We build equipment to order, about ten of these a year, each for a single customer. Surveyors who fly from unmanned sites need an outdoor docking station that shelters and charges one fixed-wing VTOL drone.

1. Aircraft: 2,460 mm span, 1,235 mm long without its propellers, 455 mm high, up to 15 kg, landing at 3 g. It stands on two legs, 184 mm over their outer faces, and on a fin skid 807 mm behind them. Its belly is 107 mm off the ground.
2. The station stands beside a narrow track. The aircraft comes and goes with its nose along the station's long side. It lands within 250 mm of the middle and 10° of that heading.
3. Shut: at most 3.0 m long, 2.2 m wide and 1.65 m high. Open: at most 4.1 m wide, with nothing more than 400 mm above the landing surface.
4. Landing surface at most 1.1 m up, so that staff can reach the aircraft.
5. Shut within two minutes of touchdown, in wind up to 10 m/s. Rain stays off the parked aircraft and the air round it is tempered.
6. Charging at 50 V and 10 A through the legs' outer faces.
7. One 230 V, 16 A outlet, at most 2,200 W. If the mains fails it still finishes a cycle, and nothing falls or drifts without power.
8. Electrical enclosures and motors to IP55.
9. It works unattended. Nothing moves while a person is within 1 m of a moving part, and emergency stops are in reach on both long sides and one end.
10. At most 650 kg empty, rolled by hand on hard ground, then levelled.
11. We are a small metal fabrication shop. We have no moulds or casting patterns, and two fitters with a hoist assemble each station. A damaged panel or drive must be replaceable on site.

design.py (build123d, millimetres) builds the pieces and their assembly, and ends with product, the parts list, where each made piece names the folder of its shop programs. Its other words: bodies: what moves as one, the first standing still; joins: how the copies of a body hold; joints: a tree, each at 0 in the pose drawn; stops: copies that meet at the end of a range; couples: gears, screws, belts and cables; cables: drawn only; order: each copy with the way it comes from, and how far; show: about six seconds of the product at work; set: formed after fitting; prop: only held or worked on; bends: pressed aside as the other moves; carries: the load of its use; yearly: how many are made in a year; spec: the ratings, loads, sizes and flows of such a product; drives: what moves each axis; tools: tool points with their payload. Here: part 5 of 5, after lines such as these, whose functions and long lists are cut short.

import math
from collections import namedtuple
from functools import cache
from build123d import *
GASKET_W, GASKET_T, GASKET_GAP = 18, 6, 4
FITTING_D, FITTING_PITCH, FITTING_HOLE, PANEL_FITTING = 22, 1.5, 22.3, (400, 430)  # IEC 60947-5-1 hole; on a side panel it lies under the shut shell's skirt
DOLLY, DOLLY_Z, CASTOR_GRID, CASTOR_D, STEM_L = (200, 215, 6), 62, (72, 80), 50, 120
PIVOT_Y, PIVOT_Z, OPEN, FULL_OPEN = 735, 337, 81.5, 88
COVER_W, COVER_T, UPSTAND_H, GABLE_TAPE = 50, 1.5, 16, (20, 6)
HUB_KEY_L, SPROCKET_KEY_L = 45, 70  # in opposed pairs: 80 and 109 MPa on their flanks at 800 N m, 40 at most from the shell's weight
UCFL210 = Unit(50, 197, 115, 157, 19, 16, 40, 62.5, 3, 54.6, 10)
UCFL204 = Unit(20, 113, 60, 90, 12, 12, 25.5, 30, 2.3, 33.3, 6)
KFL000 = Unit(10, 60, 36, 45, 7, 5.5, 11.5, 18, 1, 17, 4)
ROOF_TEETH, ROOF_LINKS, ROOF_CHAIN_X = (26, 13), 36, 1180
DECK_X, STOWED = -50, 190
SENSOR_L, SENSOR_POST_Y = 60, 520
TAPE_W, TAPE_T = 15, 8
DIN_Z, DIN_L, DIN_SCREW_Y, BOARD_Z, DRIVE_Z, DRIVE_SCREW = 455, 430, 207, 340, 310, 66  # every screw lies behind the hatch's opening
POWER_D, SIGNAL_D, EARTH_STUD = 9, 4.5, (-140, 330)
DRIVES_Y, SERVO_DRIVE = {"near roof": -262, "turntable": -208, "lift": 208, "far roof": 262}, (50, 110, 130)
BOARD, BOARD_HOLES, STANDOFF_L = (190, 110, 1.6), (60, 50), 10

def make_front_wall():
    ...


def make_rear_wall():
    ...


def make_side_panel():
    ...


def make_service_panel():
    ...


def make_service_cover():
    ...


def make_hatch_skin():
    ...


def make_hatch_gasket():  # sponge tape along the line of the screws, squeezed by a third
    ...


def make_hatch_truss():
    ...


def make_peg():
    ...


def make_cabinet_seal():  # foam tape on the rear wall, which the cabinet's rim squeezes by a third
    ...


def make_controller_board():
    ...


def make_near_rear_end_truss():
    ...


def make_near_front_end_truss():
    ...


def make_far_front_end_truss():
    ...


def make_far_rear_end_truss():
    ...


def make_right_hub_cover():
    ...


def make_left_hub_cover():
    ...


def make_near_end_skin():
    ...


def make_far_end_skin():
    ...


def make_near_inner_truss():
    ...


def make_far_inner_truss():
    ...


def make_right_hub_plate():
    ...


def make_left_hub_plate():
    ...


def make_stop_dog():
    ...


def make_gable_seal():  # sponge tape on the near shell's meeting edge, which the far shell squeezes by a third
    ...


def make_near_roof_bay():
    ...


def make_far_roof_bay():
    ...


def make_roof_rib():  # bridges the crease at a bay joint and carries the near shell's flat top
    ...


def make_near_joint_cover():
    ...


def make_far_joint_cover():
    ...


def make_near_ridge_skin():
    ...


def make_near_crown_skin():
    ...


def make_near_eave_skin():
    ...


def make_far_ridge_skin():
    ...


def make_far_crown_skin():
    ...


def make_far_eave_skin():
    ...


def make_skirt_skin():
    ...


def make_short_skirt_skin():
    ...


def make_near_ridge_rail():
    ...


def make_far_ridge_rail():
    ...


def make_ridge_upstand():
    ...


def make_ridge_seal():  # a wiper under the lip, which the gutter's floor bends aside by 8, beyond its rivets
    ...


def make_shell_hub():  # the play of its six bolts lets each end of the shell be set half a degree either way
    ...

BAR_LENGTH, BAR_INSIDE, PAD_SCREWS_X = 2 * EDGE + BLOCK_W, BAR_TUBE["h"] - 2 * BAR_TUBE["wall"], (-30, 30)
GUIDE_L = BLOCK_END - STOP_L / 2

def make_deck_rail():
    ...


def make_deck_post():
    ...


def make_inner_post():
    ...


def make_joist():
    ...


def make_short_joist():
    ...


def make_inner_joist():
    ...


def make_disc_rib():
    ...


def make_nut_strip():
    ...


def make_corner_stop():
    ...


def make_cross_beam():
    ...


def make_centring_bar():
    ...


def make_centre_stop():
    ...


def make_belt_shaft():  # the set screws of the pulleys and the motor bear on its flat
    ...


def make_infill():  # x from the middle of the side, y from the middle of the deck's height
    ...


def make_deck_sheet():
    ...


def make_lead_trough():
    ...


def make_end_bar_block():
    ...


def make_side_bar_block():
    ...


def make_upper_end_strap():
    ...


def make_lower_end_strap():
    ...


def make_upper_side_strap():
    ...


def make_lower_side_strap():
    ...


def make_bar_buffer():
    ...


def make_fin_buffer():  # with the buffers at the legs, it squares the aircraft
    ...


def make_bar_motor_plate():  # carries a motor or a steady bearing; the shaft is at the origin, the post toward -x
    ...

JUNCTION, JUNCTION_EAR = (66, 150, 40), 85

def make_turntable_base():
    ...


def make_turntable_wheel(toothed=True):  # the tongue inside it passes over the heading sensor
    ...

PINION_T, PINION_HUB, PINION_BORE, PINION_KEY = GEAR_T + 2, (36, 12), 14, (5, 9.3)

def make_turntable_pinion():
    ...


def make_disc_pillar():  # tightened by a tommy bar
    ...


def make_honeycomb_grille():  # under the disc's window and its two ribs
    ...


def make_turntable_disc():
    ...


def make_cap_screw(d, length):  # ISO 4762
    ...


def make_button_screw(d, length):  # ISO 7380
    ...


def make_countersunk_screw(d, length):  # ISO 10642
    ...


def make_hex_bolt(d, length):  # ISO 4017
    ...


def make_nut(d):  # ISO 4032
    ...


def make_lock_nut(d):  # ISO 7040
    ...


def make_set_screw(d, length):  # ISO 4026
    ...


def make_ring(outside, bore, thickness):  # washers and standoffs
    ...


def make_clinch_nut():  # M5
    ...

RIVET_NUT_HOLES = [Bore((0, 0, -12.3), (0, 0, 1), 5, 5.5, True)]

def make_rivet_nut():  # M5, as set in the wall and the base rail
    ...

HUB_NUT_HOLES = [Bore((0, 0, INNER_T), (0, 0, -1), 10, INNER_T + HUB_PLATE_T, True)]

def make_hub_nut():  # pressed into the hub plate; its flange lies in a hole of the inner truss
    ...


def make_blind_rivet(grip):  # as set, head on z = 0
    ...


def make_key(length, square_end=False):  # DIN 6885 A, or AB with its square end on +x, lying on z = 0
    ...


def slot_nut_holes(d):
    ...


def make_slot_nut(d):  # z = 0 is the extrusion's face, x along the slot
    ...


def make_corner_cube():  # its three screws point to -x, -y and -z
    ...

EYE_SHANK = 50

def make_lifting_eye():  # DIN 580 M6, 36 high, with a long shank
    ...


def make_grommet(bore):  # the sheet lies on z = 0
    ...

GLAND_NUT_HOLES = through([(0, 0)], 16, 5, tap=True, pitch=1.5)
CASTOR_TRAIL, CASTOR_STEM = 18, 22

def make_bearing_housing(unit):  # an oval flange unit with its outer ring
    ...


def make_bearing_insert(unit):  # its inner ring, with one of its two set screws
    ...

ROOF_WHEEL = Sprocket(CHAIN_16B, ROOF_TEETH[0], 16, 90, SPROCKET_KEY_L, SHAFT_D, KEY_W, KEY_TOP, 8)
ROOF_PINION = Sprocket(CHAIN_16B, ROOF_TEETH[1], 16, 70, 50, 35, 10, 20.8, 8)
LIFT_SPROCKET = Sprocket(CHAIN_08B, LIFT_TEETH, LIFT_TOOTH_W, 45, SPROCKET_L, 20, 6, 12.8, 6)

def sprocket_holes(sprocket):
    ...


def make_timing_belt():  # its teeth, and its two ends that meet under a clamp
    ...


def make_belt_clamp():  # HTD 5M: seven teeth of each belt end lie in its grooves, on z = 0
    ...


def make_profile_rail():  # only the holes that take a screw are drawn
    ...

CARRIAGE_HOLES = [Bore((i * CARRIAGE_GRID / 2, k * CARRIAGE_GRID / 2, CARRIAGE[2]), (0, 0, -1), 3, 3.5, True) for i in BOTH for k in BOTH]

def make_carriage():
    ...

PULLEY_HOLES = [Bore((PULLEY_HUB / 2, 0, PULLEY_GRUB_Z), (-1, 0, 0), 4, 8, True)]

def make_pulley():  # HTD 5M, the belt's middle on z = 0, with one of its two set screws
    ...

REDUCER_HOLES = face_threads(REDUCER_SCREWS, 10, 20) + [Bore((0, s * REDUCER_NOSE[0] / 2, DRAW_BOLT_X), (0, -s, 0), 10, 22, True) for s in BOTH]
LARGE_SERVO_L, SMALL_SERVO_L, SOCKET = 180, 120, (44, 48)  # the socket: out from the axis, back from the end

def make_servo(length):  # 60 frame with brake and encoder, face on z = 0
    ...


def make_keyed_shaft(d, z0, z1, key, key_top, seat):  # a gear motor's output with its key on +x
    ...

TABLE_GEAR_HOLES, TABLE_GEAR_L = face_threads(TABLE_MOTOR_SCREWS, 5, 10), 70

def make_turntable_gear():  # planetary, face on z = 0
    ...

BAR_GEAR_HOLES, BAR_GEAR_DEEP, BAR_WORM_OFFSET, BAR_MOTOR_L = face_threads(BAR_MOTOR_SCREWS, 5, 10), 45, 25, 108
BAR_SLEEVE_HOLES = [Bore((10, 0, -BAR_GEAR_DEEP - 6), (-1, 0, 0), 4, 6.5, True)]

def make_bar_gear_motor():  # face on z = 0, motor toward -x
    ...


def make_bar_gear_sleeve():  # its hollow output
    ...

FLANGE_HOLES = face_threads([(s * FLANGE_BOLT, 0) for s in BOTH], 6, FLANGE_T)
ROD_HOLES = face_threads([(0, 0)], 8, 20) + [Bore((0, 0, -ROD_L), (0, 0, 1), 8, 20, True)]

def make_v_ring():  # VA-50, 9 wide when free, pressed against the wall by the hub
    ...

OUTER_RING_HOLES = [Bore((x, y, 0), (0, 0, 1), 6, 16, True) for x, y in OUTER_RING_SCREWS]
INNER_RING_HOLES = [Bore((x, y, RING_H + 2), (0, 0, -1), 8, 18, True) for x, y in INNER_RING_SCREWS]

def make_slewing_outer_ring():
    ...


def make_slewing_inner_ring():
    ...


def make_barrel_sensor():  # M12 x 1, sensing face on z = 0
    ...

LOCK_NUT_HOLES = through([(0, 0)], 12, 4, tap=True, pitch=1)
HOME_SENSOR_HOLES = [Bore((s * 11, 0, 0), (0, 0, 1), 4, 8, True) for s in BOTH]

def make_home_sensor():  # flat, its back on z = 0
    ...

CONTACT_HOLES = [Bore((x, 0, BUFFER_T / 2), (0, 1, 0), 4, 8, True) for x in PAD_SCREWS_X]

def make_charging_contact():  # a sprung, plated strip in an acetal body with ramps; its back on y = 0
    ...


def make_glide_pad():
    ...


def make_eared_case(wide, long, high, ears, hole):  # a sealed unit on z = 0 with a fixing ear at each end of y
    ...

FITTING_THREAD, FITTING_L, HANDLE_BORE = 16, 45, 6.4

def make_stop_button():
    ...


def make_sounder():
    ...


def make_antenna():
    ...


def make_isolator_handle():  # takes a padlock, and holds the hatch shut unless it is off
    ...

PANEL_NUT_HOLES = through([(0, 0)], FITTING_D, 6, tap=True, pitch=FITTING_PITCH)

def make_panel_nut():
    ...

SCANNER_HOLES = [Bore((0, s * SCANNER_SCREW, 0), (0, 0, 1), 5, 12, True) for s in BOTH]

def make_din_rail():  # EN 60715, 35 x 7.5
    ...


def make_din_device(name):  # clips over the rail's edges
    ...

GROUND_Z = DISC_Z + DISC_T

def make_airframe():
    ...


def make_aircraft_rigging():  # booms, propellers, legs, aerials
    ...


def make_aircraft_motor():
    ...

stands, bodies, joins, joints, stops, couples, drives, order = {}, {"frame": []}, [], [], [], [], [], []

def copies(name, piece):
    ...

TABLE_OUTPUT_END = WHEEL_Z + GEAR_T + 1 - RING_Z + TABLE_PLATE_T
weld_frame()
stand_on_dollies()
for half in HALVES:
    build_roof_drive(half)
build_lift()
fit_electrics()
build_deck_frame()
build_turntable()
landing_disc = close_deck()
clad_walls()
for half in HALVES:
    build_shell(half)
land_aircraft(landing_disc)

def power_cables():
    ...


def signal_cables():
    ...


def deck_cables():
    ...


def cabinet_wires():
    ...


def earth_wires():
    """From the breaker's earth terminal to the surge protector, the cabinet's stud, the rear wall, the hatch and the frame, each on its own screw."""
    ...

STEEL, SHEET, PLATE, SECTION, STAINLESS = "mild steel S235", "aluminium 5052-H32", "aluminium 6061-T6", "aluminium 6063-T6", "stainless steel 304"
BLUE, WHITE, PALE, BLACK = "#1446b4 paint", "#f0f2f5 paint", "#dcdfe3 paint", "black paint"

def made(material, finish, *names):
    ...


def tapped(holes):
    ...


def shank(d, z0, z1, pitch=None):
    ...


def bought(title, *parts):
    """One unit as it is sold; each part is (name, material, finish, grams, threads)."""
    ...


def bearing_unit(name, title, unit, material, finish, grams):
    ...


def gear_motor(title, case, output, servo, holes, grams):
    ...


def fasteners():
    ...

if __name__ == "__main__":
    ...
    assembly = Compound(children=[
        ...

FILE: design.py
        *copies("Signal grommet", make_grommet(SIGNAL_D)),  # Signal grommet
        *copies("DIN rail", make_din_rail()),  # DIN rail
        *copies("Servo drive", make_eared_case(*SERVO_DRIVE, DRIVE_SCREW, 4.5)),  # Servo drive
        *copies("Mains breaker", make_din_device("Mains breaker")),  # Mains breaker
        *copies("Isolator", make_din_device("Isolator")),  # Isolator
        *copies("Surge protector", make_din_device("Surge protector")),  # Surge protector
        *copies("Load relays", make_din_device("Load relays")),  # Load relays
        *copies("Contactor", make_din_device("Contactor")),  # Contactor
        *copies("Control converter", make_din_device("Control converter")),  # Control converter
        *copies("Safety relay", make_din_device("Safety relay")),  # Safety relay
        *copies("Router", make_din_device("Router")),  # Router
        *copies("Controller board", make_controller_board()),  # Controller board
        *copies("Deck rail", make_deck_rail()),  # Deck rail
        *copies("Slot nut", make_slot_nut(6)),  # Slot nut
        *copies("Sheet slot nut", make_slot_nut(4)),  # Sheet slot nut
        *copies("Corner cube", make_corner_cube()),  # Corner cube
        *copies("Deck post", make_deck_post()),  # Deck post
        *copies("Infill", make_infill()),  # Infill
        *copies("Belt shaft", make_belt_shaft()),  # Belt shaft
        *copies("Bar gear motor", make_bar_gear_motor()),  # Bar gear motor
        *copies("Bar gear sleeve", make_bar_gear_sleeve()),  # Bar gear sleeve
        *copies("Bar motor plate", make_bar_motor_plate()),  # Bar motor plate
        *copies("Pulley", make_pulley()),  # Pulley
        *copies("Shaft bearing housing", make_bearing_housing(KFL000)),  # Shaft bearing housing
        *copies("Shaft bearing insert", make_bearing_insert(KFL000)),  # Shaft bearing insert
        *copies("Home sensor", make_home_sensor()),  # Home sensor
        *copies("Nut strip", make_nut_strip()),  # Nut strip
        *copies("Profile rail", make_profile_rail()),  # Profile rail
        *copies("Carriage", make_carriage()),  # Carriage
        *copies("Side bar block", make_side_bar_block()),  # Side bar block
        *copies("End bar block", make_end_bar_block()),  # End bar block
        *copies("Centre stop", make_centre_stop()),  # Centre stop

        *copies("Corner stop", make_corner_stop()),  # Corner stop
        *copies("Lower side strap", make_lower_side_strap()),  # Lower side strap
        *copies("Upper side strap", make_upper_side_strap()),  # Upper side strap
        *copies("Timing belt", make_timing_belt()),  # Timing belt
        *copies("Belt clamp", make_belt_clamp()),  # Belt clamp
        *copies("Lower end strap", make_lower_end_strap()),  # Lower end strap
        *copies("Upper end strap", make_upper_end_strap()),  # Upper end strap
        *copies("Lead trough", make_lead_trough()),  # Lead trough
        *copies("Cross beam", make_cross_beam()),  # Cross beam
        *copies("Turntable base", make_turntable_base()),  # Turntable base
        *copies("Slewing outer ring", make_slewing_outer_ring()),  # Slewing outer ring
        *copies("Slewing inner ring", make_slewing_inner_ring()),  # Slewing inner ring
        *copies("Turntable gear", make_turntable_gear()),  # Turntable gear
        *copies("Turntable servo", make_servo(SMALL_SERVO_L)),  # Turntable servo
        *copies("Turntable gear output", make_keyed_shaft(PINION_BORE, -28, TABLE_OUTPUT_END, *PINION_KEY, PINION_HUB[1] + PINION_T)),  # Turntable gear output
        *copies("Turntable pinion", make_turntable_pinion()),  # Turntable pinion
        *copies("Aircraft sensor", make_barrel_sensor()),  # Aircraft sensor
        *copies("Junction box", make_eared_case(*JUNCTION, JUNCTION_EAR, 4.5)),  # Junction box
        *copies("Turntable wheel", make_turntable_wheel()),  # Turntable wheel
        *copies("Disc pillar", make_disc_pillar()),  # Disc pillar
        *copies("Inner post", make_inner_post()),  # Inner post
        *copies("Inner joist", make_inner_joist()),  # Inner joist
        *copies("Short joist", make_short_joist()),  # Short joist
        *copies("Joist", make_joist()),  # Joist
        *copies("Deck sheet", make_deck_sheet()),  # Deck sheet
        *copies("Lifting eye", make_lifting_eye()),  # Lifting eye
        *copies("Honeycomb grille", make_honeycomb_grille()),  # Honeycomb grille
        *copies("Disc rib", make_disc_rib()),  # Disc rib
        *copies("Turntable disc", make_turntable_disc()),  # Turntable disc
        *copies("Centring bar", make_centring_bar()),  # Centring bar
        *copies("Bar spacer", make_ring(12, 6.4, BAR_INSIDE)),  # Bar spacer
        *copies("Bar buffer", make_bar_buffer()),  # Bar buffer
        *copies("Fin buffer", make_fin_buffer()),  # Fin buffer
        *copies("Charging contact", make_charging_contact()),  # Charging contact
        *copies("Glide pad", make_glide_pad()),  # Glide pad
        *copies("Side panel", make_side_panel()),  # Side panel
        *copies("Service panel", make_service_panel()),  # Service panel
        *copies("Service cover", make_service_cover()),  # Service cover
        *copies("Stop disc", make_ring(60, FITTING_HOLE, 1)),  # Stop disc
        *copies("Stop button", make_stop_button()),  # Stop button
        *copies("Sounder", make_sounder()),  # Sounder
        *copies("Panel nut", make_panel_nut()),  # Panel nut
        *copies("Front wall", make_front_wall()),  # Front wall
        *copies("Rear wall", make_rear_wall()),  # Rear wall
        *copies("Clinch nut", make_clinch_nut()),  # Clinch nut
        *copies("Rivet nut", make_rivet_nut()),  # Rivet nut
        *copies("Cabinet seal", make_cabinet_seal()),  # Cabinet seal
        *copies("Peg", make_peg()),  # Peg
        *copies("Hatch gasket", make_hatch_gasket()),  # Hatch gasket
        *copies("Hatch skin", make_hatch_skin()),  # Hatch skin
        *copies("Hatch truss", make_hatch_truss()),  # Hatch truss
        *copies("Isolator handle", make_isolator_handle()),  # Isolator handle
        *copies("Antenna", make_antenna()),  # Antenna
        *copies("V-ring", make_v_ring()),  # V-ring
        *copies("Shaft key", make_key(HUB_KEY_L, True)),  # Shaft key
        *copies("Shell hub", make_shell_hub()),  # Shell hub
        *copies("Left hub plate", make_left_hub_plate()),  # Left hub plate
        *copies("Hub nut", make_hub_nut()),  # Hub nut
        *copies("Stop dog", make_stop_dog()),  # Stop dog
        *copies("Near inner truss", make_near_inner_truss()),  # Near inner truss
        *copies("Near end skin", make_near_end_skin()),  # Near end skin
        *copies("Left hub cover", make_left_hub_cover()),  # Left hub cover
        *copies("Near front end truss", make_near_front_end_truss()),  # Near front end truss
        *copies("Gable seal", make_gable_seal()),  # Gable seal
        *copies("Right hub plate", make_right_hub_plate()),  # Right hub plate
        *copies("Right hub cover", make_right_hub_cover()),  # Right hub cover
        *copies("Near rear end truss", make_near_rear_end_truss()),  # Near rear end truss
        *copies("Near roof bay", make_near_roof_bay()),  # Near roof bay
        *copies("Near ridge skin", make_near_ridge_skin()),  # Near ridge skin
        *copies("Near crown skin", make_near_crown_skin()),  # Near crown skin
        *copies("Near eave skin", make_near_eave_skin()),  # Near eave skin
        *copies("Skirt skin", make_skirt_skin()),  # Skirt skin
        *copies("Short skirt skin", make_short_skirt_skin()),  # Short skirt skin
        *copies("Roof rib", make_roof_rib()),  # Roof rib
        *copies("Near joint cover", make_near_joint_cover()),  # Near joint cover
        *copies("Near ridge rail", make_near_ridge_rail()),  # Near ridge rail
        *copies("Ridge seal", make_ridge_seal()),  # Ridge seal
        *copies("Far inner truss", make_far_inner_truss()),  # Far inner truss
        *copies("Far end skin", make_far_end_skin()),  # Far end skin
        *copies("Far rear end truss", make_far_rear_end_truss()),  # Far rear end truss
        *copies("Far front end truss", make_far_front_end_truss()),  # Far front end truss
        *copies("Far roof bay", make_far_roof_bay()),  # Far roof bay
        *copies("Far ridge skin", make_far_ridge_skin()),  # Far ridge skin
        *copies("Far crown skin", make_far_crown_skin()),  # Far crown skin
        *copies("Far eave skin", make_far_eave_skin()),  # Far eave skin
        *copies("Far ridge rail", make_far_ridge_rail()),  # Far ridge rail
        *copies("Far joint cover", make_far_joint_cover()),  # Far joint cover
        *copies("Ridge upstand", make_ridge_upstand()),  # Ridge upstand
        *copies("Aircraft motor", make_aircraft_motor()),  # Aircraft motor
        *copies("Airframe", make_airframe()),  # Airframe
        *copies("Aircraft rigging", make_aircraft_rigging()),  # Aircraft rigging
        *copies("Button screw M4x12", make_button_screw(4, 12)),  # Button screw M4x12
        *copies("Button screw M5x8", make_button_screw(5, 8)),  # Button screw M5x8
        *copies("Button screw M5x12", make_button_screw(5, 12)),  # Button screw M5x12
        *copies("Button screw M5x20", make_button_screw(5, 20)),  # Button screw M5x20
        *copies("Button screw M6x16", make_button_screw(6, 16)),  # Button screw M6x16
        *copies("Button screw M6x20", make_button_screw(6, 20)),  # Button screw M6x20
        *copies("Button screw M6x25", make_button_screw(6, 25)),  # Button screw M6x25
        *copies("Cap screw M3x8", make_cap_screw(3, 8)),  # Cap screw M3x8
        *copies("Cap screw M3x10", make_cap_screw(3, 10)),  # Cap screw M3x10
        *copies("Cap screw M4x8", make_cap_screw(4, 8)),  # Cap screw M4x8
        *copies("Cap screw M4x16", make_cap_screw(4, 16)),  # Cap screw M4x16
        *copies("Cap screw M5x12", make_cap_screw(5, 12)),  # Cap screw M5x12
        *copies("Cap screw M5x40", make_cap_screw(5, 40)),  # Cap screw M5x40
        *copies("Cap screw M6x8", make_cap_screw(6, 8)),  # Cap screw M6x8
        *copies("Cap screw M6x10", make_cap_screw(6, 10)),  # Cap screw M6x10
        *copies("Cap screw M6x12", make_cap_screw(6, 12)),  # Cap screw M6x12
        *copies("Cap screw M6x16", make_cap_screw(6, 16)),  # Cap screw M6x16
        *copies("Cap screw M6x20", make_cap_screw(6, 20)),  # Cap screw M6x20
        *copies("Cap screw M6x70", make_cap_screw(6, 70)),  # Cap screw M6x70
        *copies("Cap screw M6x80", make_cap_screw(6, 80)),  # Cap screw M6x80
        *copies("Cap screw M8x12", make_cap_screw(8, 12)),  # Cap screw M8x12
        *copies("Cap screw M8x16", make_cap_screw(8, 16)),  # Cap screw M8x16
        *copies("Cap screw M8x25", make_cap_screw(8, 25)),  # Cap screw M8x25
        *copies("Cap screw M8x40", make_cap_screw(8, 40)),  # Cap screw M8x40
        *copies("Cap screw M10x20", make_cap_screw(10, 20)),  # Cap screw M10x20
        *copies("Countersunk screw M4x10", make_countersunk_screw(4, 10)),  # Countersunk screw M4x10
        *copies("Countersunk screw M4x12", make_countersunk_screw(4, 12)),  # Countersunk screw M4x12
        *copies("Countersunk screw M5x50", make_countersunk_screw(5, 50)),  # Countersunk screw M5x50
        *copies("Countersunk screw M8x20", make_countersunk_screw(8, 20)),  # Countersunk screw M8x20
        *copies("Hexagon bolt M10x20", make_hex_bolt(10, 20)),  # Hexagon bolt M10x20
        *copies("Hexagon bolt M10x25", make_hex_bolt(10, 25)),  # Hexagon bolt M10x25
        *copies("Hexagon bolt M10x45", make_hex_bolt(10, 45)),  # Hexagon bolt M10x45
        *copies("Hexagon bolt M12x130", make_hex_bolt(12, 130)),  # Hexagon bolt M12x130
        *copies("Hexagon bolt M16x45", make_hex_bolt(16, 45)),  # Hexagon bolt M16x45
        *copies("Lock nut M6", make_lock_nut(6)),  # Lock nut M6
        *copies("Lock nut M10", make_lock_nut(10)),  # Lock nut M10
        *copies("Lock nut M16", make_lock_nut(16)),  # Lock nut M16
        *copies("Nut M12", make_nut(12)),  # Nut M12
        *copies("Rivet 3", make_blind_rivet(3)),  # Rivet 3
        *copies("Rivet 3.5", make_blind_rivet(3.5)),  # Rivet 3.5
        *copies("Roof rivet 3", make_blind_rivet(3)),  # Roof rivet 3
        *copies("Roof rivet 4", make_blind_rivet(4)),  # Roof rivet 4
        *copies("Roof rivet 5", make_blind_rivet(5)),  # Roof rivet 5
        *copies("Roof rivet 6", make_blind_rivet(6)),  # Roof rivet 6
        *copies("Roof rivet 6.5", make_blind_rivet(6.5)),  # Roof rivet 6.5
        *copies("Roof rivet 8", make_blind_rivet(8)),  # Roof rivet 8
        *copies("Roof rivet 14", make_blind_rivet(14)),  # Roof rivet 14
        *copies("Set screw M4x4", make_set_screw(4, 4)),  # Set screw M4x4
        *copies("Set screw M4x6", make_set_screw(4, 6)),  # Set screw M4x6
        *copies("Set screw M5x10", make_set_screw(5, 10)),  # Set screw M5x10
        *copies("Set screw M6x6", make_set_screw(6, 6)),  # Set screw M6x6
        *copies("Set screw M6x10", make_set_screw(6, 10)),  # Set screw M6x10
        *copies("Set screw M8x12", make_set_screw(8, 12)),  # Set screw M8x12
        *copies("Set screw M8x16", make_set_screw(8, 16)),  # Set screw M8x16
        *copies("Set screw M10x10", make_set_screw(10, 10)),  # Set screw M10x10
    ])


product = {
    "name": "Clamshell docking station for a fixed-wing VTOL drone",
    "yearly": 10,
    "pieces": {
        **made(STEEL, BLUE, "Base side rail", "Base end rail", "Cross member", "Spine", "Rear tie", "Equipment bearer", "Foot plate", "Lift pad", "Motor bridge", "Sensor post",
               "Front bearing plate", "Frame post", "Mid side rail", "Upright", "Mid end rail", "Peg sleeve", "Top side rail", "Top end rail", "Shoe arm", "Open stop"),
        **made(STEEL, "zinc steel", "Dolly plate", "Sprocket spacer", "Nut strip"),
        **made("steel C45", "zinc steel", "Shell hub"),
        **made("structural steel S355", BLUE, "Near drive plate", "Far drive plate", "Drive rib"),
        **made("structural steel S355", BLACK, "Torque tube", "Front stub", "Drive stub"),
        **made(SHEET, BLACK, "Floor pan"),
        **made(SHEET, WHITE, "Front wall", "Rear wall", "Side panel", "Service panel", "Service cover", "Hatch skin", "Near end skin", "Far end skin", "Near ridge skin", "Near crown skin", "Near eave skin", "Far ridge skin", "Far crown skin",
               "Far eave skin", "Skirt skin", "Short skirt skin"),
        **made(SHEET, BLUE, "Louvre", "Hatch truss", "Near rear end truss", "Near front end truss", "Far front end truss", "Far rear end truss", "Right hub cover", "Left hub cover", "Near inner truss",
               "Far inner truss", "Near roof bay", "Far roof bay", "Near ridge rail", "Far ridge rail", "Near joint cover", "Far joint cover", "Ridge upstand"),
        **made(PLATE, BLUE, "Right hub plate", "Left hub plate"),
        **made(PLATE, WHITE, "Roof rib"),
        **made(SHEET, PALE, "Deck sheet", "Turntable disc", "Infill"),
        **made(SHEET, "aluminium", "Cabinet", "Near chain guard", "Far chain guard", "Lead trough", "Honeycomb grille"),
        **made(PLATE, BLACK, "Peg", "Stop dog"),
        **made(PLATE, "aluminium", "Rod foot", "Centre stop", "Bar motor plate", "Turntable base", "Turntable wheel", "Disc pillar", "Corner stop", "End bar block", "Side bar block", "Shoe post"),
        **made(SECTION, "aluminium", "Lift beam", "Deck rail", "Deck post", "Inner post", "Joist", "Short joist", "Inner joist", "Cross beam", "Disc rib", "Centring bar"),
        **made(STAINLESS, "stainless steel", "Upper end strap", "Lower end strap", "Upper side strap", "Lower side strap"),
        **made("hardened shaft steel", "chrome", "Belt shaft"),  # chromed and ground to h6 as sold
        **made("stainless steel 303", "stainless steel", "Turntable pinion"),
        **made("acetal (POM)", "#d5d8dc plastic", "Bar buffer", "Fin buffer", "Chain shoe"),
        **made("FR4", "green", "Controller board"),
        **fasteners(),
        "Tapping screw": {"bought": "TAPPING 4.2x9.5"},
        "Levelling stem": {"bought": f"ROD M12x{STEM_L}"},
        "Cable gland": {"bought": "GLAND M16", "finish": "black plastic"},
        "Earth stud": {"bought": "STUD M6x16"},
        **bought("nylon lock nut for a gland M16 x 1.5", ("Gland nut", "PA6", "black plastic", 1, tapped(GLAND_NUT_HOLES))),
        **bought("tinned copper ring lug for an M6 stud, crimped on 2.5 mm2", ("Ring terminal", "copper", "bright steel", 1.2)),
        "Clinch nut": {"bought": "CLINCH M5"},
        "Standoff": {"bought": f"STANDOFF M3x{STANDOFF_L}"},
        **bought(f"parallel key DIN 6885 AB 14 x 9 x {HUB_KEY_L}", ("Shaft key", "steel C45", "bright steel", 43)),
        **bought(f"parallel key DIN 6885 A 14 x 9 x {SPROCKET_KEY_L}", ("Sprocket key", "steel C45", "bright steel", 66)),
        **bought("large washer ISO 7093 M8", ("Stop washer", STAINLESS, "stainless steel", 6)),
        **bought("round spacer 6.4 x 12 x 8", ("Bar spacer", "aluminium", "aluminium", 2)),
        **bought("large washer ISO 7093 M12", ("Shoe washer", STAINLESS, "stainless steel", 22)),
        **bought("sliding T-slot nut, slot 6, M6", ("Slot nut", STEEL, "zinc steel", 8, tapped(slot_nut_holes(6)))),
        **bought("sliding T-slot nut, slot 6, M4", ("Sheet slot nut", STEEL, "zinc steel", 9, tapped(slot_nut_holes(4)))),
        **{name: {**words, "set": True} for name, words in bought("blind rivet nut M5, flat head, sheet 3-5.5, steel", ("Rivet nut", STEEL, "zinc steel", 2.2, tapped(RIVET_NUT_HOLES))).items()},
        **bought("flanged press-in nut M10, knurled, for 8 plate", ("Hub nut", STEEL, "zinc steel", 9, tapped(HUB_NUT_HOLES))),
        **bought("nut M22 x 1.5 for panel fittings", ("Panel nut", "PA6", "grey plastic", 4, tapped(PANEL_NUT_HOLES))),
        **bought("P-clip 9, stainless, 12 wide", ("Cable clip", STAINLESS, "stainless steel", 5)),
        **bought("three-way corner cube for 30 x 30 profile", ("Corner cube", "aluminium", "aluminium", 48)),
        **bought("eye bolt DIN 580 M6 with a 50 shank", ("Lifting eye", STAINLESS, "stainless steel", 52, shank(6, 0, -EYE_SHANK))),
        **bought("rubber grommet, 15 hole, for a 9 mm cable", ("Power grommet", "rubber EPDM", "black rubber", 1)),
        **bought("rubber grommet, 15 hole, for a 4.5 mm cable", ("Signal grommet", "rubber EPDM", "black rubber", 1)),
        **bought("V-ring seal VA-50", ("V-ring", "rubber NBR", "black rubber", 8)),
        **bought("self-adhesive wiper seal, 20 x 40", ("Ridge seal", "rubber EPDM", "black rubber", 480)),
        **bought(f"self-adhesive closed-cell foam tape, {TAPE_W} x {TAPE_T}", ("Cabinet seal", "foam", "black rubber", 25)),
        **bought(f"soft closed-cell EPDM foam tape, {GASKET_W} x {GASKET_T}", ("Hatch gasket", "foam", "black rubber", 30)),
        **bought("self-adhesive closed-cell foam tape, {} x {}".format(*GABLE_TAPE), ("Gable seal", "foam", "black rubber", 11)),
        **bought("self-adhesive glide pad 80 x 21", ("Glide pad", "rubber EPDM", "black rubber", 4)),
        **bought("swivel castor 50, nylon wheel, total-lock brake, M10 stem, 70 kg", ("Castor fork", STEEL, "zinc steel", 125, shank(10, 0, CASTOR_STEM)), ("Castor wheel", "PA6", "black plastic", 45)),
        **bearing_unit("Roof bearing", "two-bolt flange ball bearing UCFL210, sealed", UCFL210, "cast iron", "green paint", (1850, 350)),
        **bearing_unit("Lift bearing", "two-bolt flange ball bearing UCFL204, sealed", UCFL204, "cast iron", "green paint", (370, 70)),
        **bearing_unit("Shaft bearing", "two-bolt flange ball bearing KFL000", KFL000, "zinc", "zinc steel", (40, 15)),
        **gear_motor("servo gear motor 48 V 400 W with brake and encoders, planetary and worm reducer 1800:1 with extended output bearing, 12 kN overhung", "Roof reducer", "Roof reducer output", "Roof servo", REDUCER_HOLES, (10900, 1500, 1900)),
        **gear_motor("servo gear motor 48 V 400 W with brake and encoder, planetary gearbox 10:1", "Lift gear", "Lift gear output", "Lift servo", [], (2800, 280, 1900)),
        **gear_motor("servo gear motor 48 V 100 W with brake and encoder, planetary gearbox 100:1", "Turntable gear", "Turntable gear output", "Turntable servo", TABLE_GEAR_HOLES, (1100, 90, 1000)),
        **bought("worm gear motor 24 V 60 W with encoder, 100:1, hollow shaft 10", ("Bar gear motor", "aluminium", "grey paint", 1100, tapped(BAR_GEAR_HOLES)), ("Bar gear sleeve", "steel C45", "bright steel", 100, tapped(BAR_SLEEVE_HOLES))),
        **bought("sprocket 16B-1, 26 teeth, long hub, bored 50, twice keyed and tapped to order", ("Roof sprocket", "steel C45", "blackened steel", 5700, tapped(sprocket_holes(ROOF_WHEEL)))),
        **bought("sprocket 16B-1, 13 teeth, bored 35 and keyed", ("Roof pinion", "steel C45", "blackened steel", 1600, tapped(sprocket_holes(ROOF_PINION)))),
        **bought("sprocket 08B-1, 16 teeth, bored 20 and keyed", ("Lift sprocket", "steel C45", "blackened steel", 350, tapped(sprocket_holes(LIFT_SPROCKET)))),
        **bought(f"roller chain 16B-1, simplex, {ROOF_LINKS} pitches", ("Roof chain", "steel", "grey steel", 2450)),
        **bought("roller chain 08B-1, simplex, 118 pitches", ("Vee chain", "steel", "bright steel", 1030)),
        **bought("roller chain 08B-1, simplex, 136 pitches", ("Side chain", "steel", "bright steel", 1190)),
        **bought("open timing belt HTD 5M, 15 wide, 3100 long", ("Timing belt", "rubber CR", "black rubber", 170)),
        **bought("toothed clamp plate HTD 5M for a 15 belt, 76 long", ("Belt clamp", "aluminium", "aluminium", 46)),
        **bought(f"stainless miniature profile rail 12, {GUIDE_L:g} long, with two long carriages of 3.72 kN", ("Profile rail", "stainless steel 420", "ground steel", 500), ("Carriage", "stainless steel 420", "ground steel", 54, tapped(CARRIAGE_HOLES))),
        **bought("timing pulley HTD 5M, 20 teeth, bore 10", ("Pulley", "aluminium", "aluminium", 45, tapped(PULLEY_HOLES))),
        **bought("lead screw Tr24x5 with keyed journal and flanged bronze nut", ("Lead screw", "steel C45", "bright steel", 1400), ("Lead nut", "phosphor bronze", "bronze", 330, tapped(FLANGE_HOLES))),
        **bought("hardened guide shaft 20 h6, both ends tapped M8", ("Guide rod", "hardened shaft steel", "chrome", 760, tapped(ROD_HOLES))),
        **bought("self-aligning flanged linear bush with polymer liner, shaft 20, 0.5 degree", ("Guide bush", "aluminium", "aluminium", 90, tapped(FLANGE_HOLES))),
        **bought("slewing ring bearing 280 x 400, sealed", ("Slewing outer ring", "aluminium", "grey paint", 2500, tapped(OUTER_RING_HOLES)), ("Slewing inner ring", "aluminium", "grey paint", 2200, tapped(INNER_RING_HOLES))),
        **bought("inductive sensor M12 x 1, 4 mm on all metals, 24 V, PNP, IP67", ("Barrel sensor", "brass", "chrome", 25, shank(12, 0, -SENSOR_L, 1))),
        **bought("diffuse optical sensor M12 x 1, 400 mm, 24 V, PNP, IP67", ("Aircraft sensor", "brass", "chrome", 25, shank(12, 0, -SENSOR_L, 1))),
        **bought("thin lock nut M12 x 1", ("Sensor lock nut", "brass", "chrome", 4, tapped(LOCK_NUT_HOLES))),
        **bought("flat inductive sensor, 4 mm on all metals, 24 V, PNP, IP67", ("Home sensor", "PBT-GF30", "black plastic", 12, tapped(HOME_SENSOR_HOLES))),
        **bought("sprung charging contact 60 V 15 A, 8 mm stroke", ("Charging contact", "acetal (POM)", "#d5d8dc plastic", 110, tapped(CONTACT_HOLES))),
        **bought("distribution box IP67, ten glands", ("Junction box", "PC", "grey plastic", 320)),
        **bought("enclosure climate unit 230 V 600 W with fans, filters, thermostat and thermal fuse", ("Climate unit", "aluminium", "grey paint", 11000)),
        **bought("LiFePO4 battery 48 V 20 Ah with protection board, thermistor and 40 A fuse", ("Backup battery", "ABS", "black plastic", 9000)),
        **bought("sealed DC UPS supply 230 V to 48 V, 1000 W, fused, with LiFePO4 charger", ("Power supply", "aluminium", "aluminium", 3600)),
        **bought("sealed aircraft battery charger 230 V, 50 V 10 A", ("Aircraft charger", "aluminium", BLACK, 2800)),
        **bought("emergency stop button 22 mm, 40 mm head, twist release, 2 NC, IP67", ("Stop button", "PA6", "red plastic", 56, shank(FITTING_D, 0, -FITTING_THREAD, FITTING_PITCH))),
        **bought("yellow disc 60 for an emergency stop button", ("Stop disc", "PC", "yellow plastic", 3)),
        **bought("panel sounder 22 mm, 24 V, 100 dB, IP67", ("Sounder", "PA6", "black plastic", 35, shank(FITTING_D, 0, -FITTING_THREAD, FITTING_PITCH))),
        **bought("screw-mount LTE antenna, M22 stud, IP67", ("Antenna", "ABS", "white plastic", 120, shank(FITTING_D, 0, -FITTING_THREAD, FITTING_PITCH))),
        **bought("padlockable door-coupling handle, 22 mm, IP65", ("Isolator handle", "PA6", "black plastic", 70, shank(FITTING_D, 0, -FITTING_THREAD, FITTING_PITCH))),
        **bought("outdoor safety laser scanner 24 V 6 W, 270 degrees, 5 m field, two safe outputs", ("Safety scanner", "aluminium", BLACK, 800, tapped(SCANNER_HOLES))),
        **bought("four-pole isolator, 230 V 16 A and 48 V DC 63 A, with door shaft, DIN rail clip", ("Isolator", "PA6 V0", "grey plastic", 260)),
        **bought("DIN rail EN 60715 35 x 7.5", ("DIN rail", STEEL, "zinc steel", 145)),
        **bought("servo drive 48 V, 15 A, 30 A peak, brake output, safe torque off, RS-485", ("Servo drive", "aluminium", BLACK, 600)),
        **bought("earth-leakage breaker 230 V 16 A 30 mA with earth terminal, DIN rail clip", ("Mains breaker", "PA6 V0", "#d8d8d8 plastic", 220)),
        **bought("surge protector 230 V type 2, DIN rail clip", ("Surge protector", "PA6 V0", "red plastic", 200)),
        **bought("twin load relay 230 V 16 A, 24 V coils, DIN rail clip", ("Load relays", "PA6 V0", "#d8d8d8 plastic", 180)),
        **bought("contactor 48 V DC 40 A, 24 V coil, DIN rail clip", ("Contactor", "PA6 V0", "grey plastic", 480)),
        **bought("converter 48 V to 24 V 10 A, DIN rail clip", ("Control converter", "aluminium", "aluminium", 600)),
        **bought("configurable safety relay 24 V, five two-channel inputs and a reset input, DIN rail clip", ("Safety relay", "PA6 V0", "yellow plastic", 260)),
        **bought("cellular and Ethernet router 24 V 5 W, DIN rail clip", ("Router", "aluminium", "grey paint", 290)),
        **{name: {**words, "prop": True} for name, words in bought("fixed-wing VTOL aircraft", ("Airframe", "foam", WHITE, 6500), ("Aircraft rigging", "PA6-GF30", "black plastic", 1000), ("Aircraft motor", "aluminium", "grey paint", 300)).items()},
    },
    "bodies": bodies,
    "joins": joins,
    "joints": joints,
    "stops": stops,
    "couples": couples,
    "drives": drives,
    "bends": [["Ridge seal-1", "Ridge upstand-1"], ["Ridge seal-1", "Far ridge rail-1"], ["Gable seal-1", "Far front end truss-1"], ["Gable seal-2", "Far rear end truss-1"]],
    "tools": [{"on": "Turntable disc-1", "at": [DECK_X, 0, GROUND_Z], "payload_kg": 15}],
    # 230 V, 16 A: mains lead through the near louvre, isolator, breaker, surge protector and load relays, to the charger, the 48 V supply and the climate unit (its fans are its own).
    # Earth: from the breaker's terminal to the surge protector, the cabinet's stud, the rear wall, the hatch, the frame's screw and, in their lead, to the floor units. Only 50 V and less leaves the frame.
    # 48 V, 21 A from the supply and 40 A from the battery: bus lead, the isolator's other poles, contactor, and the four servo drives (15 A, 30 A peak), whose minus returns to the isolator.
    # Near roof, far roof, lift and turntable: each has its own drive and one hybrid lead for its phases, brake and encoder; the drives release the brakes.
    # RS-485 from the board, and two torque-off channels from the safety relay, are looped through all four drives. The board's third coil output is the safety relay's enable for the contactor.
    # 24 V, 10 A from the converter, which is fed ahead of the contactor: board, router, safety relay, scanners, sounder and coils. The board's two bridges, limited to 1.1 A, reach the bar motors by the deck lead and the junction box.
    # Board inputs: four roof and two lift sensors by their own leads; bar encoders, two home sensors, heading and aircraft sensors by the deck lead.
    # 50 V, 10 A from the charger: charge lead, junction box, and one lead to each end bar's contact; a load relay keeps it dead until the aircraft is clamped. The other relay switches the climate unit, and the two never close together.
    # Three stop buttons (hatch and both sides) and two scanners, two channels each, by their own leads to the safety relay, which drops the contactor and the bridges' supply; the brakes then set.
    # The scanners' fields reach 1.6 m beyond the open shells all round, so nothing moves while someone can reach a shell, a peg or the bars. The relay sounds the sounder before each start.
    # A field broken with the roof open, or power that returns with it open, locks the relay until the key switch outside the field resets it; its lead leaves through the floor.
    # The two side stop buttons share one of the relay's five inputs, in series. The input that this frees takes the two shut sensors, each on a channel of its own, straight through the board; unless both are on, the roof counts as open.
    # The router has an antenna on the hatch and a network lead through the floor.
    "cables": [*power_cables(), *signal_cables(), *deck_cables(), *cabinet_wires(), *earth_wires()],
    "order": order,
    "show": [
        {"move": {"end bars": -290}, "seconds": 0.5},  # first lengthwise, so that legs and fin lie between their buffers
        {"move": {"side bars": -628}, "seconds": 0.8},  # up to the legs and the fin: the aircraft is square
        {"move": {"end bars": -306}, "seconds": 0.2},
        {"move": {"end bars": 0, "side bars": 0}, "seconds": 0.6},
        {"move": {"turntable": 90}, "seconds": 0.9},
        {"move": {"lift": -STOWED, "end bars": -632}, "seconds": 1.1},  # the contacts reach the legs; the bars have 8 more to press them
        {"move": {"far roof": -OPEN}, "seconds": 1.2},
        {"move": {"near roof": -OPEN}, "seconds": 1.2},
    ],
    "carries": [{"on": ["Turntable disc-1"], "newtons": 450}],  # 15 kg landing at 3 g
    "spec": {
        "grams": 485000,
        "volts": 230,
        "watts": 2200,
        "ip": 55,  # the aim for cabinet, motors and floor units; the body has louvres and drains
        "loads": [{"joint": "near roof", "newton_metres": 800}, {"joint": "far roof", "newton_metres": 800}, {"joint": "lift", "newtons": 2000}],
    },
}
